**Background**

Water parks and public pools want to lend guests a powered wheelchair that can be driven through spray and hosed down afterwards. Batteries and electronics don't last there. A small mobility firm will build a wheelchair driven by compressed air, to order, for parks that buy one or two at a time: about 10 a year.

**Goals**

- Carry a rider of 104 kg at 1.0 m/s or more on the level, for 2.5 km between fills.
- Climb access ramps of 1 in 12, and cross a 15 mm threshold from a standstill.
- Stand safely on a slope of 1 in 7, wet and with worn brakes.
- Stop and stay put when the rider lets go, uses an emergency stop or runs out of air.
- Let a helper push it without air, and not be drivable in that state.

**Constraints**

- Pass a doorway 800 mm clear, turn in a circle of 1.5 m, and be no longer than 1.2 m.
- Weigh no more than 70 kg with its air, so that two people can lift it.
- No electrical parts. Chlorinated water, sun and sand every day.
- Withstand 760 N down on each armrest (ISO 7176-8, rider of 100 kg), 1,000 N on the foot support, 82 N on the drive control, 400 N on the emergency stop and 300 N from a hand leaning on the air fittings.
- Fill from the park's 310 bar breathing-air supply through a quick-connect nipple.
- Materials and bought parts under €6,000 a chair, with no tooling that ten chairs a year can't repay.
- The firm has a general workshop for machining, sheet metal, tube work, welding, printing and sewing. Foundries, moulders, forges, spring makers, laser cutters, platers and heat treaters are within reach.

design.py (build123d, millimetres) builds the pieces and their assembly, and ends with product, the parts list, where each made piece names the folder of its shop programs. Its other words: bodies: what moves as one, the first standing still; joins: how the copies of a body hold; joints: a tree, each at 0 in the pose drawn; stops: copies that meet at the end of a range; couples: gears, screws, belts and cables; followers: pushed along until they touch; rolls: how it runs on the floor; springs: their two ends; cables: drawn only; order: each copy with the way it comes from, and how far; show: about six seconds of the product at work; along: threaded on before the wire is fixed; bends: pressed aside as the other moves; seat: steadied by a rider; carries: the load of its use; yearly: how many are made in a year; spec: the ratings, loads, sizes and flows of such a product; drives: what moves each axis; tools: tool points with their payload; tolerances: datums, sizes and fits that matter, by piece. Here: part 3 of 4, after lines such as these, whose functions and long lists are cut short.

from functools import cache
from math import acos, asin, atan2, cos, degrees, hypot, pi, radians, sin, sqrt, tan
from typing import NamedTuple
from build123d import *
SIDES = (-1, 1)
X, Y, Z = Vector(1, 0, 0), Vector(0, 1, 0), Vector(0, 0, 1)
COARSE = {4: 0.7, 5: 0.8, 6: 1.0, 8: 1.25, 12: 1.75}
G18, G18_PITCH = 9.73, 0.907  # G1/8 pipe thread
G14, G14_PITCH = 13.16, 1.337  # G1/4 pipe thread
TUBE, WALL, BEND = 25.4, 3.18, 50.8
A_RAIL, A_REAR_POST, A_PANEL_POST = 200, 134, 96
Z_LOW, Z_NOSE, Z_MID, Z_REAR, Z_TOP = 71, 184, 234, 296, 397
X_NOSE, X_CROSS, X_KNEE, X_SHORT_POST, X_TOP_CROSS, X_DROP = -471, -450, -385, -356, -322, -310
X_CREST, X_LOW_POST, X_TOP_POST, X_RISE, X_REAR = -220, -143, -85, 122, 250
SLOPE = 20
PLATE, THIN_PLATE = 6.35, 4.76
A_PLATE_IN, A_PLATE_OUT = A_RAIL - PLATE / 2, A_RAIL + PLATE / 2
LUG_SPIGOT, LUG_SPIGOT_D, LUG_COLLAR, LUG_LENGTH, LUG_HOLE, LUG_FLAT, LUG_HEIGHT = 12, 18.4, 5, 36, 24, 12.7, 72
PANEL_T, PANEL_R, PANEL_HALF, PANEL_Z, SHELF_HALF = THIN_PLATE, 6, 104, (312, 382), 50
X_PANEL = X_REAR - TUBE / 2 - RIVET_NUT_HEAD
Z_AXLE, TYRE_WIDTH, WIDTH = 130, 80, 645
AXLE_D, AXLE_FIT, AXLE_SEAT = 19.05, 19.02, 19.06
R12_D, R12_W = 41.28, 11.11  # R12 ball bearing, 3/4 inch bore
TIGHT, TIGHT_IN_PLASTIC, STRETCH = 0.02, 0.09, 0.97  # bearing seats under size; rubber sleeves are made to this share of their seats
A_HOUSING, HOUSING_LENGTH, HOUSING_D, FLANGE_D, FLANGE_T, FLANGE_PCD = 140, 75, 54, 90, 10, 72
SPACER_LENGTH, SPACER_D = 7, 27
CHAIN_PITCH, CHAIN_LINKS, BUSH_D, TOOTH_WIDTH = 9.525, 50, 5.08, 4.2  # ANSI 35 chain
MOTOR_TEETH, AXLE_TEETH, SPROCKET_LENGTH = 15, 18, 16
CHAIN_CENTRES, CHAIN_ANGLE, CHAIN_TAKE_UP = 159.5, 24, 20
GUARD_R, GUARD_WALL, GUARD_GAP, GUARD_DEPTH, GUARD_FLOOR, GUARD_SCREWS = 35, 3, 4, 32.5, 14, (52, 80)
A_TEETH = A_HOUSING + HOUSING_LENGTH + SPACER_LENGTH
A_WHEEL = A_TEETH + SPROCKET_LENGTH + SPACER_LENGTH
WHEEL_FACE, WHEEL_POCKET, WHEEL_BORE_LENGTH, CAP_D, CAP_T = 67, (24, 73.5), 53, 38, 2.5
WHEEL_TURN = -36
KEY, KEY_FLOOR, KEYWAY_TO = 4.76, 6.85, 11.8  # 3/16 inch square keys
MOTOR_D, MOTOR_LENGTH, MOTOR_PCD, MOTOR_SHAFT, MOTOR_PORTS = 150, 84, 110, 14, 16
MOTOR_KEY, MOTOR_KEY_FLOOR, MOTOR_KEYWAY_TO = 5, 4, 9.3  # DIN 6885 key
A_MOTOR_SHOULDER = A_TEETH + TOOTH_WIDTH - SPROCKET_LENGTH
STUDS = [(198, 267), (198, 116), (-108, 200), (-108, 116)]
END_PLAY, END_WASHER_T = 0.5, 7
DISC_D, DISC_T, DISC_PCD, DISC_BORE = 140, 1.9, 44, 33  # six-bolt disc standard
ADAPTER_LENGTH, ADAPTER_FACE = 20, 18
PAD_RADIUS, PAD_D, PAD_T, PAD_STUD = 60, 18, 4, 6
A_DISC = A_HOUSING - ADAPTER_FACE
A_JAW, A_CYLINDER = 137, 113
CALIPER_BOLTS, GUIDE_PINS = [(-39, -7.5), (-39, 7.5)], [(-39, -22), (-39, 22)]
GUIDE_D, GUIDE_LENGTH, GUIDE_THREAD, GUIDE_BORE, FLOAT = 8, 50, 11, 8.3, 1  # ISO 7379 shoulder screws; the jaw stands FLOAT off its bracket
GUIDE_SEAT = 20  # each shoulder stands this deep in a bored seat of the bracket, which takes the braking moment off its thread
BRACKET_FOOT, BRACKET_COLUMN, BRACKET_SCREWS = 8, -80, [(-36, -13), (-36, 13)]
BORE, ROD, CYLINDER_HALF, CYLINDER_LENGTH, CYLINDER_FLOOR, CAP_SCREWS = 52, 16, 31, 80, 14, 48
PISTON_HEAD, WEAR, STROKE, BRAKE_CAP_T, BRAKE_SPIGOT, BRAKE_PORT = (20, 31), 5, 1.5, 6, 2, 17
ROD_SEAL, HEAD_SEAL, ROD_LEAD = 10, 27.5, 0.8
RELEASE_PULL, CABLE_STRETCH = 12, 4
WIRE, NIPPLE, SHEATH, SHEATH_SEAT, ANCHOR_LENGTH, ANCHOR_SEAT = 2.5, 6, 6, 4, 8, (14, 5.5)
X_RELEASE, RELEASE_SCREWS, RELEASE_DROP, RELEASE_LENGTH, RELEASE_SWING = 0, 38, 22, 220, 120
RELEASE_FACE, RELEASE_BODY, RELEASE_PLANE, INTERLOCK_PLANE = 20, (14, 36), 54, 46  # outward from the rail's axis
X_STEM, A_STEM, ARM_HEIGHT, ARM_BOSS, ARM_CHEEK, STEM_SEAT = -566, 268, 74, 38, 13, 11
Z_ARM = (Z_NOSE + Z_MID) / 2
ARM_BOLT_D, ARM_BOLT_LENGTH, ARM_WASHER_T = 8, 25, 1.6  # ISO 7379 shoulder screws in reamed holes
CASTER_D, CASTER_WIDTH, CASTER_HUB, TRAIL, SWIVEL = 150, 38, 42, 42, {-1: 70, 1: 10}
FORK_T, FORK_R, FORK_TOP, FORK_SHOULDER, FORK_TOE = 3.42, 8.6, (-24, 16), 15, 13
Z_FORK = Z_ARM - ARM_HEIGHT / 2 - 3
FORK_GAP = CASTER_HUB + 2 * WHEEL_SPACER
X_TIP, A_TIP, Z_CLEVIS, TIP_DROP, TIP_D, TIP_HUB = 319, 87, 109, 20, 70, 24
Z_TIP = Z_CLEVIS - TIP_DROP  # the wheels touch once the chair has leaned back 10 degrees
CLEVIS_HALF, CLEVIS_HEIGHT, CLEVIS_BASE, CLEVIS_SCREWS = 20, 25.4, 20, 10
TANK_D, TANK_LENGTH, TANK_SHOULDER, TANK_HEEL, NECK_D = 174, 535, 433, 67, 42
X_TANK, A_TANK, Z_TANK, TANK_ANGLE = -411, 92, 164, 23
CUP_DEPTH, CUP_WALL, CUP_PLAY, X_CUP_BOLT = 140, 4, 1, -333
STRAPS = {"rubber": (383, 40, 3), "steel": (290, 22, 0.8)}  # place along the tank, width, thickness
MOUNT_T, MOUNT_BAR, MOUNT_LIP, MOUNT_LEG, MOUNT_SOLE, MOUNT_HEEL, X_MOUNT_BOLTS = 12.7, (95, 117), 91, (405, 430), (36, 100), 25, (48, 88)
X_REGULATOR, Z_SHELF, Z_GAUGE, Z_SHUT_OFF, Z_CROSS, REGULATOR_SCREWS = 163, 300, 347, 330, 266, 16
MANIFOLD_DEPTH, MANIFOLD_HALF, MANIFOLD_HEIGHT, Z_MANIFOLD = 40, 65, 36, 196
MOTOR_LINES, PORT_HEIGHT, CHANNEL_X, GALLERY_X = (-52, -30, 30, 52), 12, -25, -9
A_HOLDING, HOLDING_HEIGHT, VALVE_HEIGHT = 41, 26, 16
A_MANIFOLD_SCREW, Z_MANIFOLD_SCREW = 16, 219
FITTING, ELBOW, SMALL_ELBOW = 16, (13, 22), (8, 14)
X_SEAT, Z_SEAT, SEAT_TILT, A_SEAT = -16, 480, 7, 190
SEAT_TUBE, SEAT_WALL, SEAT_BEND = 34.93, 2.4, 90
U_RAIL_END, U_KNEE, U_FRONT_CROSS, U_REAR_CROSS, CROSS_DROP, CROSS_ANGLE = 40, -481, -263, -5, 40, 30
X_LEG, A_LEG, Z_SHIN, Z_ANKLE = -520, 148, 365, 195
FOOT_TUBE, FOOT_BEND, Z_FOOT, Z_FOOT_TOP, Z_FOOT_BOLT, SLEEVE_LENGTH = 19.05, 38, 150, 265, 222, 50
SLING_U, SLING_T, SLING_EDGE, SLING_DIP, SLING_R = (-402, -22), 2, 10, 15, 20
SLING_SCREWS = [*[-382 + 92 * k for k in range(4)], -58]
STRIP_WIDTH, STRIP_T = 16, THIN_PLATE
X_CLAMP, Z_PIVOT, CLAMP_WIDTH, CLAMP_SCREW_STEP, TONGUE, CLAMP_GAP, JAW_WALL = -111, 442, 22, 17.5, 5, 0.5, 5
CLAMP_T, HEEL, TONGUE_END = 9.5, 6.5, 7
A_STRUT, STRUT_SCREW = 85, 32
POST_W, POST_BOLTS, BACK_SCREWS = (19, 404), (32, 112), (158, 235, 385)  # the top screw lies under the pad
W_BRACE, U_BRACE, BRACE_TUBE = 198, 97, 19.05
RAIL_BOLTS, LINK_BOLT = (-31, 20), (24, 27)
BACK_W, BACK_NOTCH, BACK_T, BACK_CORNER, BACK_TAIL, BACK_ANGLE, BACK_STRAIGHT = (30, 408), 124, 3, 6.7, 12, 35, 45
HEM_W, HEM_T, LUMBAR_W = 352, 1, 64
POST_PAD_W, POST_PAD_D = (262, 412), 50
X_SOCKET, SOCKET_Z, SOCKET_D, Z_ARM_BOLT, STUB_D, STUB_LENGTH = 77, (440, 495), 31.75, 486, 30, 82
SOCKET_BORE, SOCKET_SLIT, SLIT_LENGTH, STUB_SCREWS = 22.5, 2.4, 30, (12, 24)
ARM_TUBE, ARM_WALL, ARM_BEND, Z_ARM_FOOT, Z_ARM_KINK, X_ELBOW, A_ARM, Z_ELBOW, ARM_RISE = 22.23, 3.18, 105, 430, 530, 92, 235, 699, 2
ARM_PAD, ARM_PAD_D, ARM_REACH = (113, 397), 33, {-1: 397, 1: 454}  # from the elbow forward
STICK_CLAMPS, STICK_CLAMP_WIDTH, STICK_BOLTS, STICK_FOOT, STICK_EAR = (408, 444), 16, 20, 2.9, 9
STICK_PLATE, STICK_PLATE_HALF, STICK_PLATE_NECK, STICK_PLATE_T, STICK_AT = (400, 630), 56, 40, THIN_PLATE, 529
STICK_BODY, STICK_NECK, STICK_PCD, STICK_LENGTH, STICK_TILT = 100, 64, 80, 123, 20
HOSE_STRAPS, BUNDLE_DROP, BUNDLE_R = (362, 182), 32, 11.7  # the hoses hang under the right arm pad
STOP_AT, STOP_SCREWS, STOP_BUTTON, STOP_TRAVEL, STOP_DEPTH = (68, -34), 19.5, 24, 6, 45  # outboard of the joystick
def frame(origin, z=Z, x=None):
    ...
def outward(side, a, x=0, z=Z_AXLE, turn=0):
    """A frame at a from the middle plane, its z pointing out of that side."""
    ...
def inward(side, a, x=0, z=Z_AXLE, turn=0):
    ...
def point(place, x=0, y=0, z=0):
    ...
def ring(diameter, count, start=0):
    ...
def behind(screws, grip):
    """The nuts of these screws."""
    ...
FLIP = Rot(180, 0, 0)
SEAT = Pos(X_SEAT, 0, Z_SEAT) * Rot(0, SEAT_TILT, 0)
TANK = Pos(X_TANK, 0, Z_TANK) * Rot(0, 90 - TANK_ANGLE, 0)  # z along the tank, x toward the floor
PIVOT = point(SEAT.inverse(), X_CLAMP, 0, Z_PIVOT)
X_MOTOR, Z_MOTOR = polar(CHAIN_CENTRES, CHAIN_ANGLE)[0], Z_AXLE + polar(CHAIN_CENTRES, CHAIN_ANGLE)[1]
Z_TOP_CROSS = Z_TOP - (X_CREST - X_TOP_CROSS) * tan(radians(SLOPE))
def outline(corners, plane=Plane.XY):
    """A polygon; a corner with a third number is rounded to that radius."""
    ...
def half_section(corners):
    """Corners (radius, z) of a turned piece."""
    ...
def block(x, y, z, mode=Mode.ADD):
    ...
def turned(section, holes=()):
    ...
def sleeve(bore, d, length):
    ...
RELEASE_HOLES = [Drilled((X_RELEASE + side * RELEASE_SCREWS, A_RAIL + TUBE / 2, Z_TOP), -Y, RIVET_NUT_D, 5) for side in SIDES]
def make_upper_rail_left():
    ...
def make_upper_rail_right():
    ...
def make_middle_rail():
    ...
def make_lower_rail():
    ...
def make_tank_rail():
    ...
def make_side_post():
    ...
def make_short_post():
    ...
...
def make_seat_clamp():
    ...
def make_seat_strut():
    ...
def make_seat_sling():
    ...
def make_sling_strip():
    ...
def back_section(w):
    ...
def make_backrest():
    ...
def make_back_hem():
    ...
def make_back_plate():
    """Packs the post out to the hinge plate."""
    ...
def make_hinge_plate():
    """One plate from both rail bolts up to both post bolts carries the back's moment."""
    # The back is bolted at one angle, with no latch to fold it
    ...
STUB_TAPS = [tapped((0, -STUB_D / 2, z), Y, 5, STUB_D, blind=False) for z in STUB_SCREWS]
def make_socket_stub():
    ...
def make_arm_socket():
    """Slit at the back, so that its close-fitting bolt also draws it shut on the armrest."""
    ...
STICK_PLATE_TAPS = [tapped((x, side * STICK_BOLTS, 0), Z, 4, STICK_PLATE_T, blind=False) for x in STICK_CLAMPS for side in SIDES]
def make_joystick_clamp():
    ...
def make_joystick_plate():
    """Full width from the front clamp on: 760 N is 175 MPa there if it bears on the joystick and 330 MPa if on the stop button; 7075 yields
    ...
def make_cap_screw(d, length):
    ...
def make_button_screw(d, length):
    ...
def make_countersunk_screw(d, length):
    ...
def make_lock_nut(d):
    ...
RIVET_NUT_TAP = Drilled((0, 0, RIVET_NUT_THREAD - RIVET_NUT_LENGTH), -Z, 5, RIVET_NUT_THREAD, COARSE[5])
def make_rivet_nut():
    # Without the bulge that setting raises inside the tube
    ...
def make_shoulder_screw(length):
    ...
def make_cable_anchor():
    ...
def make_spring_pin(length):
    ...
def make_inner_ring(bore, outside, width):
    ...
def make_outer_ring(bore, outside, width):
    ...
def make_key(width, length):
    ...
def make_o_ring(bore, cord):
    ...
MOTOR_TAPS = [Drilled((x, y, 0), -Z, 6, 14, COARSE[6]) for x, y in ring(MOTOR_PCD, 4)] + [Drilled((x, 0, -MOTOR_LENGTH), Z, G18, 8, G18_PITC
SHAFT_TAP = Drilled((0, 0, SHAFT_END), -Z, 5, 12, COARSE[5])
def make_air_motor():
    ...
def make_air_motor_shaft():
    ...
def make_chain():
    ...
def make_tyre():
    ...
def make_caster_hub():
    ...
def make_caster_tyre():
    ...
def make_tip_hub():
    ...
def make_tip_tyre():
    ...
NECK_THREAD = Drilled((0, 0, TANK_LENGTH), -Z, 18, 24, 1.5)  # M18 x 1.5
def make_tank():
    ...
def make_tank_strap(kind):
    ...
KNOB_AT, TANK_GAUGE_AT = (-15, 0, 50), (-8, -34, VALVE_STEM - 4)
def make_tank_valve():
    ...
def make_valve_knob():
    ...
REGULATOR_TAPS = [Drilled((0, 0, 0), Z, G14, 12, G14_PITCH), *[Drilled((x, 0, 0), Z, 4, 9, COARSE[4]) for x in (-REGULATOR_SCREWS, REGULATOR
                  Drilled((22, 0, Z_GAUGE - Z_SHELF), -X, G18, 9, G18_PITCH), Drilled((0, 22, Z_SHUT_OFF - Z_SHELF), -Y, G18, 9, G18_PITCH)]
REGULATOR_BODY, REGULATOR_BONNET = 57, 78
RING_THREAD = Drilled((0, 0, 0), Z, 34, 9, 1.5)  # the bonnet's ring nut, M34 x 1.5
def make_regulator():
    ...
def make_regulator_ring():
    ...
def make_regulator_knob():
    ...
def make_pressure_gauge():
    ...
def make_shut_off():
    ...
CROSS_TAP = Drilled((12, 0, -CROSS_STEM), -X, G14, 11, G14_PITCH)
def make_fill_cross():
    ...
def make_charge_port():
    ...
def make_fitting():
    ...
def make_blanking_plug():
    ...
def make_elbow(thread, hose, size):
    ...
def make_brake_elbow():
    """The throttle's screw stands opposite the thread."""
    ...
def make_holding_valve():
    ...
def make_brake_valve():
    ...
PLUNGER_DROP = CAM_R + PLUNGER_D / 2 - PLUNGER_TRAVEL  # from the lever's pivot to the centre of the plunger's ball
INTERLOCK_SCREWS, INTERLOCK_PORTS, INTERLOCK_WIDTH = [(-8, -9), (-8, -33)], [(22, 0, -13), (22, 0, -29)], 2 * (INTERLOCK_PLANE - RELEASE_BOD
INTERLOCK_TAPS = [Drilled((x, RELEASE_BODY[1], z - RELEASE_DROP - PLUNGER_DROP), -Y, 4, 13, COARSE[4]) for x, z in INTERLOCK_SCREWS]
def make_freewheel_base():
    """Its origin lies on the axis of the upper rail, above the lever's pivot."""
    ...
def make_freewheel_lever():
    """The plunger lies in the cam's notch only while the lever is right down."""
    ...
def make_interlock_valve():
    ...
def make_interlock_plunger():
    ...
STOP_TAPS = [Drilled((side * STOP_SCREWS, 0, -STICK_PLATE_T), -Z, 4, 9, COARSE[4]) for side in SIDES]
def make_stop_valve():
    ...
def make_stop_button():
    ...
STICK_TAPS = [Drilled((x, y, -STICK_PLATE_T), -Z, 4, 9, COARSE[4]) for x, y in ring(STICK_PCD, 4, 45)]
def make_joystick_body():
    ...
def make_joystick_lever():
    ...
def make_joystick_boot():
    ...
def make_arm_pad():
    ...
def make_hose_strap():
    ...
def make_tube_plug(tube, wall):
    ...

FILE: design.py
def make_post_pad(side):
    r = POST_PAD_D / 2
    with BuildPart() as pad:
        revolve(half_section([(TUBE / 2, POST_PAD_W[0]), (r, POST_PAD_W[0], 3), (r, POST_PAD_W[1], 14), (0, POST_PAD_W[1]), (0, POST_W[1]), (TUBE / 2, POST_W[1])]), Axis.Z)
        extrude(Pos(0, -side * A_SEAT) * back_section(POST_PAD_W[0]), BACK_W[1] - POST_PAD_W[0], dir=Z, mode=Mode.SUBTRACT)
        extrude(outline([(-BACK_TAIL - 2, -14 * side), (-BACK_TAIL - 2, 14 * side), (BACK_TAIL, 14 * side), (BACK_TAIL, 0), (-4, -14 * side)], Plane.XY.offset(POST_PAD_W[0])),
                BACK_W[1] - POST_PAD_W[0], dir=Z, mode=Mode.SUBTRACT)
        block((-6, 6), sorted((0, side * (TUBE / 2 + BACK_T + 4))), (POST_PAD_W[0], BACK_SCREWS[-1] + 6), Mode.SUBTRACT)
    return pad.part


def make_brake_pad():
    stud = PAD_STUD / 2 + 0.04
    return turned([(0, -4), (stud - 0.3, -4), (stud, -3.5), (stud, 0), (PAD_D / 2, 0), (PAD_D / 2, PAD_T), (0, PAD_T)])


# Where every copy stands. Left comes before right; screws, nuts and fittings go in against their own z.
def each(place, *spots):
    """For both sides, the frame place(side), or these spots in it."""
    return [place(side) * spot for side in SIDES for spot in spots or [Pos()]]


def axle(a):
    return lambda side: outward(side, a, turn=WHEEL_TURN)


def axle_in(a):
    return lambda side: inward(side, a, turn=WHEEL_TURN)


def motor(a):
    return lambda side: outward(side, a, X_MOTOR, Z_MOTOR, CHAIN_ANGLE)


def caliper(a):
    return lambda side: inward(side, a, -PAD_RADIUS)


def fork(side):
    return Pos(X_STEM, side * A_STEM, Z_FORK) * Rot(0, 0, SWIVEL[side])


def caster(side):
    return fork(side) * Pos(TRAIL, 0, -FORK_DROP) * Rot(-90 * side, 0, 0)


def tip(side):
    return outward(side, A_TIP, X_TIP, Z_TIP)


def tank(side):
    return Pos(0, side * A_TANK) * TANK


def seat_bolts(a, places):
    return [SEAT * outward(side, a, u, w) for side in SIDES for u, w in places]


def at(places, z=0):
    return [Pos(x, y, z) for x, y in places]


def up(*heights):
    return [Pos(0, 0, z) for z in heights]


def rail_clamp(side):
    return frame((X_CLAMP, side * A_RAIL, Z_TOP), X * side, Y * side)


def seat_clamp(side):
    return SEAT * frame((PIVOT.X, side * A_SEAT, 0), X * -side, Y * side)


def strut(side):
    return frame((X_TOP_CROSS, side * A_STRUT, Z_TOP_CROSS), Y, STRUT_LINE.cross(Y))


def through(holes):
    return [frame(hole.at, X, Y) for hole in holes]


def on_key(middle, floor):
    return frame((floor, 0, middle), X, Z)


HALVES = [Pos(), Rot(0, 180, 0)]
MANIFOLD = Pos(X_REAR - PLATE / 2, 0, Z_MANIFOLD)
REGULATOR = Pos(X_REGULATOR, 0, Z_SHELF)
ARM = armrest_frame(1)
STICK = ARM * Pos(STICK_AT, 0, STICK_PLATE_T - STICK_FOOT)
STOP = STICK * Pos(*STOP_AT)
RELEASE = Pos(X_RELEASE, A_RAIL, Z_TOP)
RELEASE_LEVER = RELEASE * Pos(0, 0, -RELEASE_DROP)
INTERLOCK = RELEASE_LEVER * Pos(0, INTERLOCK_PLANE, -PLUNGER_DROP)
A_BACK_PLATE, A_HINGE_PLATE = A_SEAT + TUBE / 2, A_SEAT + SEAT_TUBE / 2
WHEEL_RINGS = {hub: up(hub / 2 - WHEEL_BEARING[2]) + [FLIP * Pos(0, 0, hub / 2 - WHEEL_BEARING[2])] for hub in (CASTER_HUB, TIP_HUB)}
AXLE_RINGS = [Pos(0, 0, R12_W) * FLIP, Pos(0, 0, HOUSING_LENGTH - R12_W)]
STEM_RINGS = [Pos(0, 0, STEM_BEARINGS[0] + STEM_BEARING[2]) * FLIP, Pos(0, 0, STEM_BEARINGS[1])]

AT = {
    "Tank rail": each(lambda side: Pos(0, side * A_TANK)),
    "Side post": [Pos(x, side * A_RAIL, z) for x, z in ((X_LOW_POST, Z_LOW), (X_TOP_POST, Z_MID)) for side in SIDES],
    "Short post": each(lambda side: Pos(X_SHORT_POST, side * A_RAIL, Z_NOSE)),
    "Rear post": each(lambda side: Pos(X_REAR, side * A_REAR_POST, Z_LOW)),
    "Panel post": each(lambda side: Pos(X_REAR, side * A_PANEL_POST, Z_REAR) * Rot(0, 0, 180)),
    "Cross tube": [Pos(x, -A_RAIL, z) * Rot(0, -slope, 0) * frame((0, 0, 0), Y, Z) for x, z, slope in ((X_CROSS, Z_NOSE, 0), (X_CROSS, Z_MID, 0), (X_TOP_CROSS, Z_TOP_CROSS, SLOPE))],
    "Caster lug": each(lambda side: frame((X_NOSE, side * A_RAIL, Z_ARM), -X, Z)),
    "Panel rivet nut": [frame((X_REAR - TUBE / 2, y, z), -X) for y, z in PANEL_HOLES],
    "Panel screw": [frame((X_PANEL - PANEL_T, y, z), -X) for y, z in PANEL_HOLES],
    "Motor plate": each(lambda side: Pos(0, side * A_RAIL + PLATE / 2) * Rot(90, 0, 0)),
    "Stud": [inward(side, A_PLATE_IN, x, z) for side in SIDES for x, z in STUDS],
    "Axle housing": each(lambda side: outward(side, A_HOUSING)),
    "Housing screw": each(lambda side: outward(side, A_PLATE_OUT), *at(ring(FLANGE_PCD, 4, 45))),
    "Axle bearing": each(axle(A_HOUSING), *AXLE_RINGS),
    "Axle": each(axle(A_AXLE)),
    "Bearing spacer": each(axle(A_HOUSING + R12_W)),
    "Axle spacer": each(axle(0), *up(A_TEETH - SPACER_LENGTH, A_WHEEL - SPACER_LENGTH)),
    "Short key": each(axle(A_AXLE), *[on_key(middle, KEY_FLOOR) for middle, _ in AXLE_KEYS[:2]]),
    "Wheel key": each(axle(A_AXLE), on_key(AXLE_KEYS[2][0], KEY_FLOOR)),
    "Axle sprocket": each(axle(A_TEETH)),
    "Drive wheel": each(axle(A_WHEEL)),
    "Tyre": each(axle(WIDTH / 2 - TYRE_WIDTH / 2)),
    "Hub cap": each(axle(A_WHEEL + WHEEL_FACE)),
    "Hub cap ring": each(axle(A_WHEEL + WHEEL_FACE + HUB_CAP_GROOVE[0])),
    "End washer": each(axle(0), Pos(0, 0, A_HOUSING - ADAPTER_LENGTH) * FLIP, Pos(0, 0, A_WHEEL + WHEEL_BORE_LENGTH)),
    "Disc adapter": each(axle_in(A_HOUSING)),
    "Brake disc": each(axle_in(A_DISC)),
    "Disc screw with thread lock": each(axle_in(A_DISC - DISC_T), *at(ring(DISC_PCD, 6, 30))),
    "Caliper bracket": each(lambda side: inward(side, A_PLATE_IN - FLANGE_T)),
    "Bracket screw": each(lambda side: inward(side, A_PLATE_IN - FLANGE_T), *at(BRACKET_SCREWS, BRACKET_FOOT)),
    "Caliper jaw": each(caliper(A_JAW)),
    "Guide pin": each(caliper(A_JAW + FLOAT + GUIDE_SEAT), *at(GUIDE_PINS)),
    "Cable anchor": each(caliper(A_CYLINDER), Pos(ANCHOR_TAP.at)),
    "Freewheel rivet nut": [frame(hole.at, Y) for hole in RELEASE_HOLES],
    "Freewheel screw": [RELEASE * frame((side * RELEASE_SCREWS, RELEASE_FACE, 0), Y) for side in SIDES],
    "Interlock screw": [INTERLOCK * frame((x, INTERLOCK_WIDTH / 2, z), Y) for x, z in INTERLOCK_SCREWS],
    "Fixed pad": each(caliper(A_JAW - JAW_T)),
    "Brake cylinder": each(caliper(A_CYLINDER)),
    "Moving pad": each(caliper(A_CYLINDER - PISTON_TIP), FLIP),
    "Rod seal": each(caliper(A_CYLINDER - ROD_SEAL)),
    "Piston seal": each(caliper(A_CYLINDER - HEAD_SEAL)),
    "Brake spring": each(caliper(A_CYLINDER - PISTON_HEAD[1])),
    "Brake cap": each(caliper(A_CYLINDER - CYLINDER_LENGTH)),
    "Brake cap screw": each(caliper(A_CYLINDER - CYLINDER_LENGTH), *at(CAP_CORNERS, BRAKE_CAP_T)),
    "Caliper bolt": each(caliper(A_CYLINDER), *at(CALIPER_BOLTS, CYLINDER_FLOOR)),
    "Brake elbow": each(caliper(A_CYLINDER), frame(CYLINDER_PORT.at, X, Z)),
    "Air motor": each(motor(A_PLATE_IN)),
    "Motor washer": each(motor(A_PLATE_OUT), *at(ring(MOTOR_PCD, 4))),
    "Motor screw": each(motor(A_PLATE_OUT + 1.6), *at(ring(MOTOR_PCD, 4))),
    "Motor key": each(motor(A_MOTOR_SHOULDER), on_key(SPROCKET_LENGTH / 2, MOTOR_KEY_FLOOR)),
    "Motor sprocket": each(motor(A_TEETH + TOOTH_WIDTH), FLIP),

    "Shaft washer": each(motor(A_TEETH + TOOTH_WIDTH)),
    "Shaft screw with thread lock": each(motor(A_TEETH + TOOTH_WIDTH + 1.6)),
    "Chain": each(lambda side: outward(side, A_TEETH + TOOTH_WIDTH / 2, turn=CHAIN_ANGLE)),
    "Chain guard": each(lambda side: outward(side, A_PLATE_OUT, turn=CHAIN_ANGLE)),
    "Guard screw": each(lambda side: outward(side, A_PLATE_OUT, turn=CHAIN_ANGLE), *at([(r, 0) for r in GUARD_SCREWS], GUARD_FLOOR)),
    "Motor elbow": [frame(point(motor(A_PLATE_IN - MOTOR_LENGTH)(side), x), Y * -side, -X) for side in SIDES for x in (MOTOR_PORTS, -MOTOR_PORTS)],
    "Caster arm": [Pos(X_STEM, -A_STEM, Z_ARM), Pos(X_STEM, A_STEM, Z_ARM) * FLIP],
    "Caster arm bolt": [outward(side, A_RAIL + ARM_CHEEK - ARM_BOLT_LENGTH, X_NOSE - LUG_HOLE, z) for side in SIDES for z in (Z_NOSE, Z_MID)],
    "Stem bearing": each(fork, *STEM_RINGS),
    "Caster fork": each(fork),
    "Stem washer": each(fork, Pos(0, 0, -FORK_T) * FLIP),
    "Stem nut": each(fork, Pos(0, 0, -FORK_T - STEM_WASHER_T) * FLIP),
    "Stem spacer": each(fork, *up(STEM_BEARINGS[0] + STEM_BEARING[2])),
    "Stem cap": each(fork, *up(STEM_LENGTH)),
    "Stem screw": each(fork, *up(STEM_LENGTH + STEM_CAP_T - 0.05)),
    "Caster hub": each(caster),
    "Caster bearing": each(caster, *WHEEL_RINGS[CASTER_HUB]),
    "Caster spacer": each(caster, *up(WHEEL_BEARING[2] - CASTER_HUB / 2)),
    "Wheel spacer": [place for wheel, hub in ((caster, CASTER_HUB), (tip, TIP_HUB)) for place in each(wheel, Pos(0, 0, hub / 2), FLIP * Pos(0, 0, hub / 2))],
    "Caster axle": each(caster, *up(FORK_GAP / 2 + FORK_T)),
    "Anti-tip clevis": each(lambda side: Pos(X_REAR + PLATE / 2, side * A_TIP, Z_CLEVIS)),
    "Clevis screw": [frame((X_REAR - PLATE / 2, y, z), -X) for y, z in CLEVIS_HOLES],
    "Anti-tip hub": each(tip),
    "Anti-tip bearing": each(tip, *WHEEL_RINGS[TIP_HUB]),
    "Tip spacer": each(tip, *up(WHEEL_BEARING[2] - TIP_HUB / 2)),
    "Anti-tip axle": each(tip, *up(CLEVIS_HALF)),
    "Air tank": each(tank),
    "Mount insert": each(lambda side: Pos(X_CUP_BOLT, side * A_TANK, Z_INSERT) * FLIP),
    "Tank bracket": each(lambda side: Pos(0, side * A_TANK + MOUNT_T / 2) * Rot(90, 0, 0)),
    "Bracket bolt": [Pos(x, side * A_TANK, Z_LOW - TUBE / 2) * FLIP for side in SIDES for x in X_MOUNT_BOLTS],
    "Tie screw": [TANK * place for place in at(TIE_HOLES, MOUNT_LEG[1] + THIN_PLATE)],
    "Rubber strap": each(tank, *up(STRAPS["rubber"][0])),
    "Steel strap": each(tank, *up(STRAPS["steel"][0])),
    "Tank valve": each(tank, *up(TANK_LENGTH)),
    "Valve knob": each(tank, Pos(0, 0, TANK_LENGTH) * Pos(KNOB_AT)),
    "Regulator screw with thread lock": [REGULATOR * Pos(x, 0, -PANEL_T) * FLIP for x in (-REGULATOR_SCREWS, REGULATOR_SCREWS)],
    "Pressure gauge": [REGULATOR * frame(REGULATOR_TAPS[3].at, X)],
    "Shut-off valve": [REGULATOR * frame(REGULATOR_TAPS[4].at, Y, Z)],
    "Charge port": [REGULATOR * frame(CROSS_TAP.at, X)],
    "Manifold screw": [frame((X_REAR + PLATE / 2, side * A_MANIFOLD_SCREW, Z_MANIFOLD_SCREW), X) for side in SIDES],
    "Brake valve": each(lambda side: MANIFOLD * Pos(CHANNEL_X, side * A_HOLDING, MANIFOLD_HEIGHT)),
    "Holding valve": each(lambda side: MANIFOLD * Pos(CHANNEL_X, side * A_HOLDING, MANIFOLD_HEIGHT + VALVE_HEIGHT)),
    "Holding valve screw": [MANIFOLD * place for place in at(VALVE_TAPS, MANIFOLD_HEIGHT + VALVE_HEIGHT + HOLDING_HEIGHT)],
    "Hose fitting": [MANIFOLD * frame(hole.at, -hole.along) for hole in MANIFOLD_HOLES["front"]],
    "Supply elbow": [MANIFOLD * frame(MANIFOLD_HOLES["right"][0].at, Y, Z.rotate(Axis.Y, -30))],
    "Blanking plug": [MANIFOLD * frame(MANIFOLD_HOLES["left"][0].at, -Y)],
    "Footrest sleeve": each(lambda side: Pos(X_LEG, side * A_LEG, Z_ANKLE)),
    "Footrest plug": each(lambda side: Pos(X_LEG, side * A_LEG, Z_FOOT_TOP)),
    "Footrest bolt": each(lambda side: outward(side, A_LEG + SEAT_TUBE / 2, X_LEG, Z_FOOT_BOLT)),
    "Rail clamp": each(rail_clamp, *HALVES),
    "Seat clamp": each(seat_clamp, *HALVES),
    "Clamp bolt": each(rail_clamp, *through(RAIL_CLAMP_HOLES[:1])) + each(seat_clamp, *through(SEAT_CLAMP_HOLES[:1])),
    "Pivot bolt": each(rail_clamp, *through(RAIL_CLAMP_HOLES[1:])),
    "Rail clamp pin": each(lambda side: outward(side, A_RAIL, X_CLAMP, Z_TOP)),
    "Seat clamp pin": seat_bolts(A_SEAT, [(PIVOT.X, 0)]),
    "Seat strut": each(strut, *HALVES),
    "Strut bolt": each(strut, *[HALVES[1] * place for place in through(STRUT_HOLES)]),
    "Rail rivet nut": [SEAT * Pos(u, side * A_SEAT, SEAT_TUBE / 2) for side in SIDES for u in SLING_SCREWS],
    "Sling strip": each(lambda side: SEAT * Pos(0, side * A_SEAT, SEAT_TUBE / 2 + SLING_T)),
    "Sling screw": [SEAT * Pos(u, side * A_SEAT, SEAT_TUBE / 2 + 2 * SLING_T + STRIP_T) for side in SIDES for u in SLING_SCREWS],
    "Back post": [SEAT * Pos(0, -A_SEAT) * Rot(0, 0, 180), SEAT * Pos(0, A_SEAT)],
    "Back plate": each(lambda side: SEAT * Pos(0, side * (A_BACK_PLATE + THIN_PLATE / 2) + THIN_PLATE / 2) * Rot(90, 0, 0)),
    "Hinge plate": each(lambda side: SEAT * Pos(0, side * (A_HINGE_PLATE + THIN_PLATE / 2) + THIN_PLATE / 2) * Rot(90, 0, 0)),
    "Post bolt": seat_bolts(A_HINGE_PLATE + THIN_PLATE, [(0, POST_BOLTS[1])]),
    "Hinge bolt": seat_bolts(A_HINGE_PLATE + THIN_PLATE, [(0, POST_BOLTS[0])]),
    "Link bolt": seat_bolts(A_HINGE_PLATE + THIN_PLATE, [LINK_BOLT]),
    "Rail bolt": seat_bolts(A_HINGE_PLATE + THIN_PLATE, [(u, 0) for u in RAIL_BOLTS]),
    "Post core": each(lambda side: SEAT * Pos(0, side * A_SEAT, POST_W[0])),
    "Post rivet nut": seat_bolts(A_BACK_PLATE, [(0, w) for w in BACK_SCREWS]),
    "Backrest washer": seat_bolts(A_BACK_PLATE + BACK_T, [(0, w) for w in BACK_SCREWS]),
    "Backrest screw": seat_bolts(A_BACK_PLATE + BACK_T + 1, [(0, w) for w in BACK_SCREWS]),
    "Socket stub": each(lambda side: SEAT * frame((U_RAIL_END, side * A_SEAT, 0), X, -Z)),
    "Arm socket": each(lambda side: Pos(X_SOCKET, side * A_SEAT, SOCKET_Z[0])),
    "Stub screw": seat_bolts(A_SEAT + STUB_D / 2, [(U_RAIL_END + z, 0) for z in STUB_SCREWS]),
    "Backrest hem": [SEAT, SEAT * Pos(0, 0, LUMBAR_W - HEM_W)],
    "Armrest bolt": each(lambda side: outward(side, A_SEAT + SOCKET_D / 2, X_SOCKET, Z_ARM_BOLT)),
    "Arm pad": each(armrest_frame, frame((ARM_PAD[0], 0, 0), X)),
    "Hose strap": [ARM * frame((x, 0, 0), X, -Z) for x in HOSE_STRAPS],
    "Tube plug": [armrest_frame(side) * frame((ARM_REACH[side], 0, 0), X) for side in SIDES],
    "Joystick clamp": [ARM * frame((x, 0, 0), X, Y * half) for half in (1, -1) for x in STICK_CLAMPS],
    "Joystick clamp bolt": [ARM * Pos(x, side * STICK_BOLTS, -STICK_FOOT - STICK_EAR) * FLIP for x in STICK_CLAMPS for side in SIDES],
    "Joystick screw with thread lock": [STICK * place for place in at(ring(STICK_PCD, 4, 45))] + [STOP * Pos(side * STOP_SCREWS, 0) for side in SIDES],
}
SHARED = {"Axle bearing": "Axle bearing outer, Axle bearing inner", "Stem bearing": "Stem bearing outer, Stem bearing inner",
          "Caster bearing": "Caster bearing outer, Caster bearing inner", "Anti-tip bearing": "Anti-tip bearing outer, Anti-tip bearing inner",
          "Brake cylinder": "Brake piston", "Air motor": "Air motor shaft", "Caster fork": "Caster stem", "Caster hub": "Caster tyre",
          "Anti-tip hub": "Anti-tip tyre", "Air tank": "Tank cup, Cup liner, Tank saddle", "Drive wheel": "Rim ring"}
AT.update({name: AT[first] for first, names in SHARED.items() for name in names.split(", ")})
AT["Axle screw with thread lock"] = [place * Pos(0, 0, END_WASHER_T - 0.04) for place in AT["End washer"]]
AT["Mount bolt"] = [place * Pos(0, 0, TUBE) for place in AT["Mount insert"]]
AT["Caster arm washer"] = behind(AT["Caster arm bolt"], 2 * ARM_CHEEK - ARM_BOLT_LENGTH)
GRIPS = {"Stud": PLATE, "Caster arm bolt": 2 * ARM_CHEEK - ARM_BOLT_LENGTH + ARM_WASHER_T, "Caster axle": FORK_GAP + 2 * FORK_T, "Anti-tip axle": 2 * CLEVIS_HALF, "Footrest bolt": SEAT_TUBE,
         "Clamp bolt": 2 * CLAMP_T, "Pivot bolt": 4 * TONGUE, "Strut bolt": 2 * CLAMP_T, "Post bolt": TUBE + 2 * THIN_PLATE, "Hinge bolt": TUBE + 2 * THIN_PLATE,
         "Link bolt": 2 * THIN_PLATE, "Rail bolt": SEAT_TUBE + THIN_PLATE, "Armrest bolt": SOCKET_D, "Joystick clamp bolt": 2 * (STICK_FOOT + STICK_EAR)}
AT.update({f"{name} nut": behind(AT[name], grip) for name, grip in GRIPS.items()})


def placed(name, piece):
    return [place * piece for place in AT[name]]


if __name__ == "__main__":
    axle_bearing = (AXLE_D, R12_D, R12_W)
    assembly = Compound(children=[
        Pos() * make_lower_rail(),  # Lower rail-1
        Pos() * make_middle_rail(),  # Middle rail-1
        Pos() * make_upper_rail_left(),  # Upper rail left-1
        Pos() * make_upper_rail_right(),  # Upper rail right-1
        *placed("Tank rail", make_tank_rail()),  # Tank rail
        *placed("Side post", make_side_post()),  # Side post
        *placed("Short post", make_short_post()),  # Short post
        *placed("Rear post", make_rear_post()),  # Rear post
        *placed("Panel post", make_panel_post()),  # Panel post
        *placed("Cross tube", make_cross_tube()),  # Cross tube
        *placed("Caster lug", make_caster_lug()),  # Caster lug
        *placed("Motor plate", make_motor_plate()),  # Motor plate
        frame((X_REAR - PLATE / 2, 0, 0), X, Y) * make_rear_plate(),  # Rear plate-1
        Pos(X_PANEL, 0, 0) * make_gauge_panel(),  # Gauge panel-1
        *placed("Panel rivet nut", make_rivet_nut()),  # Panel rivet nut
        *placed("Panel screw", make_button_screw(5, 16)),  # Panel screw
        *placed("Stud", make_button_screw(6, 35)),  # Stud
        *placed("Stud nut", make_lock_nut(6)),  # Stud nut
        *placed("Axle housing", make_axle_housing()),  # Axle housing
        *placed("Housing screw", make_button_screw(6, 16)),  # Housing screw
        *placed("Axle bearing outer", make_outer_ring(*axle_bearing)),  # Axle bearing outer
        *placed("Axle bearing inner", make_inner_ring(*axle_bearing)),  # Axle bearing inner
        *placed("Axle", make_axle()),  # Axle
        *placed("Bearing spacer", make_bearing_spacer()),  # Bearing spacer
        *placed("Axle spacer", make_axle_spacer()),  # Axle spacer
        *placed("Short key", make_key(KEY, SHORT_KEY)),  # Short key
        *placed("Wheel key", make_key(KEY, LONG_KEY)),  # Wheel key
        *placed("Axle sprocket", make_axle_sprocket()),  # Axle sprocket
        *placed("Drive wheel", make_drive_wheel()),  # Drive wheel
        *placed("Rim ring", make_rim_ring()),  # Rim ring
        *placed("Tyre", make_tyre()),  # Tyre
        *placed("Hub cap", make_hub_cap()),  # Hub cap
        *placed("Hub cap ring", make_o_ring(34, 2)),  # Hub cap ring
        *placed("End washer", make_end_washer()),  # End washer
        *placed("Axle screw with thread lock", make_countersunk_screw(8, 20)),  # Axle screw with thread lock
        *placed("Disc adapter", make_disc_adapter()),  # Disc adapter
        *placed("Brake disc", make_brake_disc()),  # Brake disc
        *placed("Disc screw with thread lock", make_button_screw(5, 12)),  # Disc screw with thread lock
        *placed("Caliper bracket", make_caliper_bracket()),  # Caliper bracket
        *placed("Bracket screw", make_cap_screw(6, 16)),  # Bracket screw
        *placed("Caliper jaw", make_caliper_jaw()),  # Caliper jaw
        *placed("Guide pin", make_shoulder_screw(GUIDE_LENGTH)),  # Guide pin
        *placed("Fixed pad", make_brake_pad()),  # Fixed pad
        *placed("Moving pad", make_brake_pad()),  # Moving pad
        *placed("Brake cylinder", make_brake_cylinder()),  # Brake cylinder
        *placed("Brake piston", make_brake_piston()),  # Brake piston
        *placed("Cable anchor", make_cable_anchor()),  # Cable anchor
        *placed("Rod seal", make_o_ring(12, 2)),  # Rod seal
        *placed("Piston seal", make_o_ring(47, 2.5)),  # Piston seal
        *placed("Brake spring", make_brake_spring()),  # Brake spring
        *placed("Brake cap", make_brake_cap()),  # Brake cap
        *placed("Brake cap screw", make_cap_screw(5, 20)),  # Brake cap screw
        *placed("Caliper bolt", make_cap_screw(6, 30)),  # Caliper bolt
        *placed("Brake elbow", make_brake_elbow()),  # Brake elbow
        RELEASE * make_freewheel_base(),  # Freewheel base-1
        RELEASE_LEVER * make_freewheel_lever(),  # Freewheel lever-1
        *placed("Freewheel rivet nut", make_rivet_nut()),  # Freewheel rivet nut
        *placed("Freewheel screw", make_button_screw(5, 20)),  # Freewheel screw
        INTERLOCK * make_interlock_valve(),  # Interlock valve-1
        INTERLOCK * make_interlock_plunger(),  # Interlock plunger-1
        *placed("Interlock screw", make_cap_screw(4, 30)),  # Interlock screw
        *placed("Air motor", make_air_motor()),  # Air motor
        *placed("Air motor shaft", make_air_motor_shaft()),  # Air motor shaft
        *placed("Motor washer", turned(sleeve(6.4, 12, 1.6))),  # Motor washer
        *placed("Motor screw", make_cap_screw(6, 20)),  # Motor screw
        *placed("Motor key", make_key(MOTOR_KEY, SHORT_KEY)),  # Motor key
        *placed("Motor sprocket", make_motor_sprocket()),  # Motor sprocket
        *placed("Shaft washer", turned(sleeve(5.3, 20, 1.6))),  # Shaft washer
        *placed("Shaft screw with thread lock", make_button_screw(5, 12)),  # Shaft screw with thread lock
        *placed("Chain", make_chain()),  # Chain
        *placed("Chain guard", make_chain_guard()),  # Chain guard
        *placed("Guard screw", make_button_screw(5, 20)),  # Guard screw
        *placed("Motor elbow", make_elbow(G18, 8, ELBOW)),  # Motor elbow
        *placed("Caster arm", make_caster_arm()),  # Caster arm
        *placed("Caster arm bolt", make_shoulder_screw(ARM_BOLT_LENGTH)),  # Caster arm bolt
        *placed("Caster arm washer", turned(sleeve(6.4, 12, ARM_WASHER_T))),  # Caster arm washer
        *placed("Caster arm bolt nut", make_lock_nut(6)),  # Caster arm bolt nut
        *placed("Stem bearing outer", make_outer_ring(*STEM_BEARING)),  # Stem bearing outer
        *placed("Stem bearing inner", make_inner_ring(*STEM_BEARING)),  # Stem bearing inner
        *placed("Caster fork", make_caster_fork()),  # Caster fork
        *placed("Caster stem", make_caster_stem()),  # Caster stem
        *placed("Stem washer", turned(sleeve(13, 24, STEM_WASHER_T))),  # Stem washer
        *placed("Stem nut", make_lock_nut(STEM_THREAD)),  # Stem nut
        *placed("Stem spacer", make_stem_spacer()),  # Stem spacer
        *placed("Stem cap", make_stem_cap()),  # Stem cap
        *placed("Stem screw", make_countersunk_screw(5, 16)),  # Stem screw
        *placed("Caster hub", make_caster_hub()),  # Caster hub
        *placed("Caster tyre", make_caster_tyre()),  # Caster tyre
        *placed("Caster bearing outer", make_outer_ring(*WHEEL_BEARING)),  # Caster bearing outer
        *placed("Caster bearing inner", make_inner_ring(*WHEEL_BEARING)),  # Caster bearing inner
        *placed("Caster spacer", make_caster_spacer()),  # Caster spacer
        *placed("Wheel spacer", make_wheel_spacer()),  # Wheel spacer
        *placed("Caster axle", make_button_screw(8, 65)),  # Caster axle
        *placed("Caster axle nut", make_lock_nut(8)),  # Caster axle nut
        *placed("Anti-tip clevis", make_tip_clevis()),  # Anti-tip clevis
        *placed("Clevis screw", make_button_screw(6, 16)),  # Clevis screw
        *placed("Anti-tip hub", make_tip_hub()),  # Anti-tip hub
        *placed("Anti-tip tyre", make_tip_tyre()),  # Anti-tip tyre
        *placed("Anti-tip bearing outer", make_outer_ring(*WHEEL_BEARING)),  # Anti-tip bearing outer
        *placed("Anti-tip bearing inner", make_inner_ring(*WHEEL_BEARING)),  # Anti-tip bearing inner
        *placed("Tip spacer", make_tip_spacer()),  # Tip spacer
        *placed("Anti-tip axle", make_button_screw(8, 50)),  # Anti-tip axle
        *placed("Anti-tip axle nut", make_lock_nut(8)),  # Anti-tip axle nut
        *placed("Air tank", make_tank()),  # Air tank
        *placed("Tank cup", make_tank_cup()),  # Tank cup
        *placed("Cup liner", make_cup_liner()),  # Cup liner
        *placed("Tank saddle", make_tank_saddle()),  # Tank saddle
        *placed("Tank bracket", make_tank_bracket()),  # Tank bracket
        TANK * Pos(0, 0, MOUNT_LEG[1]) * make_bracket_tie(),  # Bracket tie-1
        *placed("Tie screw", make_button_screw(6, 16)),  # Tie screw
        *placed("Bracket bolt", make_button_screw(6, 40)),  # Bracket bolt
        *placed("Mount insert", turned([(r, -z) for r, z in sleeve(6, INSERT_D + TIGHT_IN_PLASTIC, INSERT_LENGTH)])),  # Mount insert
        *placed("Mount bolt", make_button_screw(6, 35)),  # Mount bolt
        *placed("Rubber strap", make_tank_strap("rubber")),  # Rubber strap
        *placed("Steel strap", make_tank_strap("steel")),  # Steel strap
        *placed("Tank valve", make_tank_valve()),  # Tank valve
        *placed("Valve knob", make_valve_knob()),  # Valve knob
        REGULATOR * make_regulator(),  # Regulator-1
        REGULATOR * Pos(0, 0, REGULATOR_BODY) * make_regulator_ring(),  # Regulator ring-1
        REGULATOR * Pos(0, 0, REGULATOR_BONNET) * make_regulator_knob(),  # Regulator knob-1
        *placed("Regulator screw with thread lock", make_button_screw(4, 12)),  # Regulator screw with thread lock
        *placed("Pressure gauge", make_pressure_gauge()),  # Pressure gauge
        *placed("Shut-off valve", make_shut_off()),  # Shut-off valve
        REGULATOR * make_fill_cross(),  # Fill cross-1
        *placed("Charge port", make_charge_port()),  # Charge port
        MANIFOLD * make_manifold(),  # Manifold-1
        *placed("Manifold screw", make_button_screw(6, 16)),  # Manifold screw
        *placed("Holding valve", make_holding_valve()),  # Holding valve
        *placed("Holding valve screw", make_cap_screw(4, 50)),  # Holding valve screw
        *placed("Brake valve", make_brake_valve()),  # Brake valve
        *placed("Hose fitting", make_fitting()),  # Hose fitting
        *placed("Supply elbow", make_elbow(G18, 8, ELBOW)),  # Supply elbow
        *placed("Blanking plug", make_blanking_plug()),  # Blanking plug
        Pos() * make_seat_rail_left(),  # Seat rail left-1
        Pos() * make_seat_rail_right(),  # Seat rail right-1
        SEAT * Pos(U_FRONT_CROSS, 0, 0) * make_seat_front_cross(),  # Seat front cross-1
        SEAT * Pos(U_REAR_CROSS, 0, 0) * make_seat_rear_cross(),  # Seat rear cross-1
        Pos(X_LEG, 0, 0) * make_footrest(),  # Footrest-1
        Pos(X_LEG, 0, Z_FOOT + FOOT_TUBE / 2) * make_foot_plate(),  # Foot plate-1
        *placed("Footrest plug", make_tube_plug(FOOT_TUBE, SEAT_WALL)),  # Footrest plug
        *placed("Footrest sleeve", make_footrest_sleeve()),  # Footrest sleeve
        *placed("Footrest bolt", make_button_screw(6, 45)),  # Footrest bolt
        *placed("Footrest bolt nut", make_lock_nut(6)),  # Footrest bolt nut
        *placed("Rail clamp", make_rail_clamp()),  # Rail clamp
        *placed("Seat clamp", make_seat_clamp()),  # Seat clamp
        *placed("Clamp bolt", make_button_screw(6, 30)),  # Clamp bolt
        *placed("Clamp bolt nut", make_lock_nut(6)),  # Clamp bolt nut
        *placed("Pivot bolt", make_button_screw(6, 30)),  # Pivot bolt
        *placed("Pivot bolt nut", make_lock_nut(6)),  # Pivot bolt nut
        *placed("Rail clamp pin", make_spring_pin(35)),  # Rail clamp pin
        *placed("Seat clamp pin", make_spring_pin(45)),  # Seat clamp pin
        *placed("Seat strut", make_seat_strut()),  # Seat strut
        *placed("Strut bolt", make_button_screw(6, 30)),  # Strut bolt
        *placed("Strut bolt nut", make_lock_nut(6)),  # Strut bolt nut
        *placed("Rail rivet nut", make_rivet_nut()),  # Rail rivet nut
        SEAT * Pos(0, 0, SEAT_TUBE / 2) * make_seat_sling(),  # Seat sling-1
        *placed("Sling strip", make_sling_strip()),  # Sling strip
        *placed("Sling screw", make_button_screw(5, 20)),  # Sling screw
        *placed("Back post", make_back_post()),  # Back post
        *placed("Post core", make_post_core()),  # Post core
        *placed("Post rivet nut", make_rivet_nut()),  # Post rivet nut
        SEAT * Pos(0, 0, W_BRACE) * make_back_brace(),  # Back brace-1
        *placed("Back plate", make_back_plate()),  # Back plate
        *placed("Hinge plate", make_hinge_plate()),  # Hinge plate
        *placed("Post bolt", make_button_screw(6, 45)),  # Post bolt
        *placed("Post bolt nut", make_lock_nut(6)),  # Post bolt nut
        *placed("Hinge bolt", make_button_screw(6, 45)),  # Hinge bolt
        *placed("Hinge bolt nut", make_lock_nut(6)),  # Hinge bolt nut
        *placed("Link bolt", make_button_screw(6, 20)),  # Link bolt
        *placed("Link bolt nut", make_lock_nut(6)),  # Link bolt nut
        *placed("Rail bolt", make_button_screw(6, 50)),  # Rail bolt
        *placed("Rail bolt nut", make_lock_nut(6)),  # Rail bolt nut
        SEAT * make_backrest(),  # Backrest-1
        *placed("Backrest hem", make_back_hem()),  # Backrest hem
        *placed("Backrest washer", turned(sleeve(5.3, 10, 1))),  # Backrest washer
        *placed("Backrest screw", make_button_screw(5, 16)),  # Backrest screw
        SEAT * Pos(0, -A_SEAT) * make_post_pad(-1),  # Post pad left-1
        SEAT * Pos(0, A_SEAT) * make_post_pad(1),  # Post pad right-1
        *placed("Socket stub", make_socket_stub()),  # Socket stub
        *placed("Arm socket", make_arm_socket()),  # Arm socket
        *placed("Stub screw", make_button_screw(5, 12)),  # Stub screw
        Pos() * make_armrest_left(),  # Armrest left-1
        Pos() * make_armrest_right(),  # Armrest right-1
        *placed("Armrest bolt", make_button_screw(8, 45)),  # Armrest bolt
        *placed("Armrest bolt nut", make_lock_nut(8)),  # Armrest bolt nut
        *placed("Arm pad", make_arm_pad()),  # Arm pad
        *placed("Hose strap", make_hose_strap()),  # Hose strap
        *placed("Tube plug", make_tube_plug(ARM_TUBE, ARM_WALL)),  # Tube plug
        ARM * Pos(0, 0, -STICK_FOOT) * make_joystick_plate(),  # Joystick plate-1
        *placed("Joystick clamp", make_joystick_clamp()),  # Joystick clamp
        *placed("Joystick clamp bolt", make_button_screw(4, 30)),  # Joystick clamp bolt
        *placed("Joystick clamp bolt nut", make_lock_nut(4)),  # Joystick clamp bolt nut
        STICK * make_joystick_body(),  # Joystick body-1
        STICK * make_joystick_lever(),  # Joystick lever-1
        STICK * make_joystick_boot(),  # Joystick boot-1
        STOP * make_stop_valve(),  # Stop valve-1
        STOP * make_stop_button(),  # Stop button-1
        *placed("Joystick screw with thread lock", make_button_screw(4, 10)),  # Joystick screw with thread lock
    ])


# The product
AL, STAINLESS, FREE_STAINLESS, ACETAL = "aluminium 6061-T6", "stainless steel 304", "stainless steel 303", "acetal (POM)"
BLUE, STEEL_BLUE, BLACK, BARE = "#4a8fdc paint", "#46699a paint", "black paint", "aluminium"


def made(names, material, finish):
    return {name: {"folder": name.lower().replace(" ", "_").replace("-", "_"), "material": material, "finish": finish} for name in names.split(", ")}


def standard(names, size):
    return {name: {"bought": size, "finish": "stainless steel"} for name in names.split(", ")}


def unit(name, finish, material, grams, taps=(), male=None):
    """A bought unit; male: the diameter, pitch and length of a thread that starts at its origin."""
    threads = [{"male": False, "d": t.d, "pitch": t.pitch, "from": t.at, "to": Vector(t.at) + t.along * t.depth} for t in taps]
    if male:
        threads.append({"male": True, "d": male[0], "pitch": male[1], "from": [0, 0, 0], "to": [0, 0, -male[2]]})
    return {"bought": name, "finish": finish, "material": material, "grams": grams, **({"threads": threads} if threads else {})}


MOTOR = "radial piston air motor, 16 N m at 6 bar, reversible, G1/8 ports"
JOYSTICK = "proportional four-way air valve joystick, spring centred, open centre, push-in ports"
STOP_UNIT = "venting 3/2 stop valve with detented push-pull button, 8 mm push-in ports"
FREEWHEEL = f"over-centre brake lever for two Bowden cables, {RELEASE_PULL} mm pull, with switch cam, adjusters, {WIRE} mm stainless wires and PTFE-lined compressionless sheaths"
INTERLOCK_UNIT = "venting 3/2 ball-plunger valve, normally open, spring return, 8 mm push-in ports"
DRIVE_WHEEL = "power-chair wheel 260 x 80 with bolted two-piece cast rim, flat-free tyre and keyed 19.05 bore"
TANK_VALVE = "tank valve, 310 bar, M18 x 1.5, with gauge and burst disc"
REGULATOR_UNIT = "two-stage air regulator, 310 to 6 bar, with relief valve"
CASTER_WHEEL = "caster wheel 150 x 38 with solid tyre"
TIP_WHEEL = "polyurethane skate wheel 70 x 24 with nylon core"
R12 = "R12-2RS sealed stainless ball bearing"
RIVET_NUT = "knurled rivet nut M5 with small head, for a 7 mm hole"
G18_MALE = (G18, G18_PITCH, 6)

PIECES = {
    **made("Lower rail, Middle rail, Upper rail left, Upper rail right, Side post, Short post, Rear post, Cross tube, Seat rail left, Seat rail right, "
           "Seat front cross, Seat rear cross", AL, BLUE),
    **made("Joystick plate", "aluminium 7075-T6", BLUE),
    **made("Caster arm, Anti-tip clevis, Rail clamp, Seat clamp, Seat strut", AL, STEEL_BLUE),
    **made("Footrest, Foot plate, Back post, Back brace, Back plate, Hinge plate, Socket stub, Arm socket, Sling strip", AL, BLACK),
    **made("Armrest left, Armrest right", "alloy steel 42CrMo4", BLACK),
    **made("Tank rail, Panel post, Caster lug, Motor plate, Rear plate, Axle housing, Bearing spacer, Axle spacer, Stem spacer, Post core, Disc adapter, Caliper bracket, "
           "Caliper jaw, Brake cylinder, Brake cap, Manifold, Joystick clamp, Tank bracket, Bracket tie", AL, BARE),
    **made("Gauge panel", "aluminium 5052-H32", BARE),
    **made("Brake spring", STAINLESS, "stainless steel"),
    **made("End washer, Brake piston, Stem cap, Wheel spacer, Caster spacer, Tip spacer", FREE_STAINLESS, "stainless steel"),
    **made("Axle sprocket, Motor sprocket", FREE_STAINLESS, "blackened steel"),
    **made("Axle, Caster stem", "stainless steel 316", "stainless steel"),  # cold-drawn bar, +C700
    **made("Caster fork", "alloy steel 42CrMo4", "zinc steel"),
    **made("Brake disc", "stainless steel 420", "stainless steel"),
    **made("Hub cap", ACETAL, "light grey plastic"),
    **made("Footrest sleeve", ACETAL, "black plastic"),
    **made("Tank cup, Tank saddle, Chain guard", "ASA", "black plastic"),
    **made("Seat sling, Backrest, Backrest hem", "fabric", "black fabric"),
    # Every screw that takes no lock nut has a nylon locking patch, which the sizes below don't name
    **standard("Stud, Mount bolt", "ISO7380 M6x35"),
    **standard("Housing screw, Clevis screw, Manifold screw, Tie screw", "ISO7380 M6x16"),
    **standard("Link bolt", "ISO7380 M6x20"),
    **standard("Clamp bolt, Strut bolt, Pivot bolt", "ISO7380 M6x30"),
    **standard("Bracket bolt", "ISO7380 M6x40"),
    **standard("Armrest bolt", "ISO7380 M8x45"),
    **standard("Footrest bolt, Hinge bolt, Post bolt", "ISO7380 M6x45"),

    **standard("Rail bolt", "ISO7380 M6x50"),
    **standard("Sling screw, Freewheel screw, Guard screw", "ISO7380 M5x20"),
    **standard("Backrest screw, Panel screw", "ISO7380 M5x16"),
    **standard("Disc screw with thread lock, Shaft screw with thread lock, Stub screw", "ISO7380 M5x12"),
    **standard("Joystick clamp bolt", "ISO7380 M4x30"),
    **standard("Regulator screw with thread lock", "ISO7380 M4x12"),
    **standard("Joystick screw with thread lock", "ISO7380 M4x10"),
    **standard("Caster axle", "ISO7380 M8x65"),
    **standard("Anti-tip axle", "ISO7380 M8x50"),
    **standard("Axle screw with thread lock", "ISO10642 M8x20"),
    **standard("Stem screw", "ISO10642 M5x16"),
    **standard("Bracket screw", "ISO4762 M6x16"),
    **standard("Motor screw", "ISO4762 M6x20"),
    **standard("Caliper bolt", "ISO4762 M6x30"),
    **standard("Brake cap screw", "ISO4762 M5x20"),
    **standard("Interlock screw", "ISO4762 M4x30"),
    **standard("Holding valve screw", "ISO4762 M4x50"),
    **standard(", ".join(f"{name} nut" for name in GRIPS), "ISO7040 M6"),
    **standard("Caster axle nut, Anti-tip axle nut, Armrest bolt nut", "ISO7040 M8"),
    **standard("Joystick clamp bolt nut", "ISO10511 M4"),
    **standard("Stem nut", "ISO7040 M12"),
    **standard("Backrest washer", "ISO7089 M5"),
    **standard("Motor washer, Caster arm washer", "ISO7089 M6"),
    **standard("Stem washer", "ISO7089 M12"),
    **standard("Stem bearing outer, Stem bearing inner", "BEARING 6903"),
    **standard("Caster bearing outer, Caster bearing inner, Anti-tip bearing outer, Anti-tip bearing inner", "BEARING 608"),
    "Mount insert": unit("heat-set insert M6 x 12.7 for an 8 mm hole", "brass", "brass C360", 3, [INSERT_TAP]),  # drawn without its knurl
    "Guide pin": unit("shoulder screw ISO 7379 8 x 50, M6", "stainless steel", STAINLESS, 27, male=(6, COARSE[6], GUIDE_THREAD)),
    "Caster arm bolt": unit("shoulder screw ISO 7379 8 x 25, M6", "stainless steel", STAINLESS, 17, male=(6, COARSE[6], GUIDE_THREAD)),
    "Cable anchor": unit("vented low-head cap screw DIN 7984 M8 x 8, with a 3 mm bore", "stainless steel", STAINLESS, 7, male=(ANCHOR_TAP.d, ANCHOR_TAP.pitch, ANCHOR_LENGTH)),
    "Rail clamp pin": unit("spring pin ISO 8752 5 x 35", "stainless steel", "stainless spring steel 301", 3),
    "Seat clamp pin": unit("spring pin ISO 8752 5 x 45", "stainless steel", "stainless spring steel 301", 4),
    "Cup liner": unit("self-adhesive closed-cell foam tape 60 x 1.5", "black rubber", "foam", 8),
    "Freewheel base": unit(FREEWHEEL, "black plastic", AL, 330, INTERLOCK_TAPS),
    "Freewheel lever": unit(FREEWHEEL, "black plastic", AL, 180),
    "Interlock valve": unit(INTERLOCK_UNIT, "black plastic", AL, 60),
    "Interlock plunger": unit(INTERLOCK_UNIT, "stainless steel", STAINLESS, 7),
    "Stop valve": unit(STOP_UNIT, "#6f706c paint", AL, 90, STOP_TAPS),
    "Stop button": unit(STOP_UNIT, "#c0281e plastic", "PA6", 8),
    "Rod seal": {"bought": "ORING 12x2", "material": "rubber NBR"},
    "Piston seal": {"bought": "ORING 47x2.5", "material": "rubber NBR"},
    "Hub cap ring": {"bought": "ORING 34x2", "material": "rubber EPDM"},
    **{f"{name} rivet nut": unit(RIVET_NUT, "stainless steel", STAINLESS, 2, [RIVET_NUT_TAP]) for name in ("Rail", "Post", "Panel", "Freewheel")},
    "Shaft washer": unit("mudguard washer 5.3 x 20 x 1.6", "stainless steel", STAINLESS, 4),
    "Axle bearing outer": unit(R12, "stainless steel", "stainless steel 420", 35),
    "Axle bearing inner": unit(R12, "stainless steel", "stainless steel 420", 25),
    "Short key": unit("parallel key 4.76 x 4.76 x 14", "stainless steel", STAINLESS, 2),
    "Wheel key": unit("parallel key 4.76 x 4.76 x 38", "stainless steel", STAINLESS, 7),
    "Motor key": unit("parallel key DIN 6885 5 x 5 x 14", "stainless steel", STAINLESS, 3),
    "Air motor": unit(MOTOR, "black paint", AL, 3300, MOTOR_TAPS),
    "Air motor shaft": unit(MOTOR, "stainless steel", STAINLESS, 115, [SHAFT_TAP]),
    "Chain": unit("ANSI 35 chain, black zinc-nickel plated, 9.525 mm pitch, 50 links", "blackened steel", "steel C45", 160),
    "Drive wheel": unit(DRIVE_WHEEL, BARE, "aluminium A356", 1150),
    "Rim ring": unit(DRIVE_WHEEL, BARE, "aluminium A356", 300),
    "Tyre": unit(DRIVE_WHEEL, "black rubber", "rubber", 1300),
    "Fixed pad": unit("sintered brake pad 18 x 4 with knurled stud", "blackened steel", "sintered bronze", 8),
    "Moving pad": unit("sintered brake pad 18 x 4 with knurled stud", "blackened steel", "sintered bronze", 8),
    "Caster hub": unit(CASTER_WHEEL, "black plastic", "PA6-GF30", 130),
    "Caster tyre": unit(CASTER_WHEEL, "black rubber", "rubber", 300),
    "Anti-tip hub": unit(TIP_WHEEL, "black plastic", "PA6-GF30", 15),
    "Anti-tip tyre": unit(TIP_WHEEL, "black plastic", "TPU", 55),
    "Air tank": unit("carbon-wrapped air tank, 9 litres, 310 bar, filled", "#7d8268 plastic", "carbon fibre", 7400, [NECK_THREAD]),
    "Rubber strap": unit("rubber tank strap with buckle, 40 wide", "black rubber", "rubber EPDM", 90),
    "Steel strap": {**unit("lined worm-drive band clamp, 22 wide", "stainless steel", STAINLESS, 90), "flexible": True},
    "Tank valve": unit(TANK_VALVE, "chrome", "brass CW617N", 560, male=(NECK_THREAD.d, NECK_THREAD.pitch, 18)),
    "Valve knob": unit(TANK_VALVE, "black plastic", "PA6", 45),
    "Regulator": unit(REGULATOR_UNIT, "brass", "brass CW617N", 700, REGULATOR_TAPS),
    "Regulator ring": unit(REGULATOR_UNIT, "aluminium", AL, 30, [RING_THREAD]),
    "Regulator knob": unit(REGULATOR_UNIT, "black plastic", "PA6", 50),
    "Pressure gauge": unit("pressure gauge 50 mm, 0 to 10 bar, G1/8", "chrome", STAINLESS, 110, male=G18_MALE),
    "Shut-off valve": unit("venting 3/2 shut-off valve, G1/8 to 8 mm push-in", "chrome", "brass CW617N", 70, male=G18_MALE),
    "Fill cross": unit("high-pressure cross, 400 bar, G1/4", "brass", "brass CW617N", 190, [CROSS_TAP]),
    "Charge port": unit("quick-connect fill nipple with check valve, 400 bar, G1/4", "stainless steel", "stainless steel 316", 80, male=(G14, G14_PITCH, 9)),
    "Holding valve": unit("double pilot-operated check valve, opening at 1.5 bar, with meter-out throttles and a normally open air-piloted bypass, for sub-base mounting, "
                          "with face seals and 8 mm push-in outlets", "aluminium", AL, 120),
    "Blanking plug": unit("blanking plug G1/8 with sealing ring", "chrome", "brass CW617N", 6, male=G18_MALE),
    "Brake valve": unit("3/2 snap-action sequence valve, normally venting, opening at 3.5 bar and resetting under 0.5 bar, with pilot shuttle and exhaust throttle, "
                        "as a sandwich plate with face seals and a 4 mm push-in outlet", "aluminium", AL, 70),
    "Hose fitting": unit("push-in fitting G1/8 for 8 mm tube, with sealing ring", "chrome", "brass CW617N", 12, male=G18_MALE),
    "Motor elbow": unit("push-in swivel elbow G1/8 for 8 mm tube, with sealing ring", "chrome", "brass CW617N", 18, male=G18_MALE),
    "Supply elbow": unit("push-in swivel elbow G1/8 for 8 mm tube, with sealing ring", "chrome", "brass CW617N", 18, male=G18_MALE),
    "Brake elbow": unit("push-in swivel elbow M5 for 4 mm tube, with one-way throttle toward the cylinder and sealing ring", "chrome", "brass CW617N", 7, male=(5, COARSE[5], 4)),
    "Post pad left": unit("padded cloth post cover, left", "black fabric", "fabric", 35),
    "Post pad right": unit("padded cloth post cover, right", "black fabric", "fabric", 35),
    "Arm pad": unit("foam grip sleeve 22 x 33", "#45423d rubber", "foam", 40),
    "Hose strap": unit("hook-and-loop cable strap, 12 wide", "black fabric", "fabric", 2),
    "Tube plug": unit("rubber plug for 22.2 mm tube", "black rubber", "rubber EPDM", 4),
    "Footrest plug": unit("rubber plug for 19 mm tube", "black rubber", "rubber EPDM", 3),
    "Joystick body": unit(JOYSTICK, "#6f706c paint", AL, 1100, STICK_TAPS),
    "Joystick lever": unit(JOYSTICK, "black plastic", STAINLESS, 140),
    "Joystick boot": unit("ribbed joystick boot", "#3a3a38 rubber", "rubber EPDM", 90),
}
PIECES["Seat rear cross"]["folder"] = PIECES["Seat front cross"]["folder"]
PIECES["Fill cross"]["threads"].append({"male": True, "d": G14, "pitch": G14_PITCH, "from": [0, 0, 0], "to": [0, 0, 10]})
PIECES["Regulator"]["threads"].append({"male": True, "d": RING_THREAD.d, "pitch": RING_THREAD.pitch, "from": [0, 0, REGULATOR_BODY], "to": [0, 0, REGULATOR_BODY + 12]})
for name, holes in {"Axle housing": HOUSING_HOLES, "Axle": AXLE_HOLES, "Disc adapter": ADAPTER_HOLES, "Caliper bracket": BRACKET_TAPS, "Caster stem": [STEM_HOLE],
                    "Brake cylinder": [*CYLINDER_HOLES, CYLINDER_PORT], "Anti-tip clevis": CLEVIS_TAPS, "Manifold": sum(MANIFOLD_HOLES.values(), []),
                    "Joystick plate": STICK_PLATE_TAPS, "Caliper jaw": JAW_HOLES, "Brake piston": [ANCHOR_TAP], "Tank bracket": MOUNT_TAPS, "Socket stub": STUB_TAPS, "Motor plate": GUARD_TAPS}.items():
    PIECES[name]["threads"] = unit("", "", "", 0, [hole for hole in holes if hole.pitch])["threads"]
PIECES["Caster stem"]["threads"].append({"male": True, "d": STEM_THREAD, "pitch": COARSE[STEM_THREAD], "from": [0, 0, -STEM_RUN_OUT], "to": [0, 0, -STEM_TAIL]})


def copies(names, side=0):
    """The copies of these pieces, on one side or on both."""
    found = []
    for name in names.split(", "):
        count = len(AT.get(name, [0]))
        found += [f"{name}-{k + 1}" for k in range(count) if not side or (k < count / 2) == (side < 0)]
    return found


def one(name, side):
    return copies(name, side)[0]
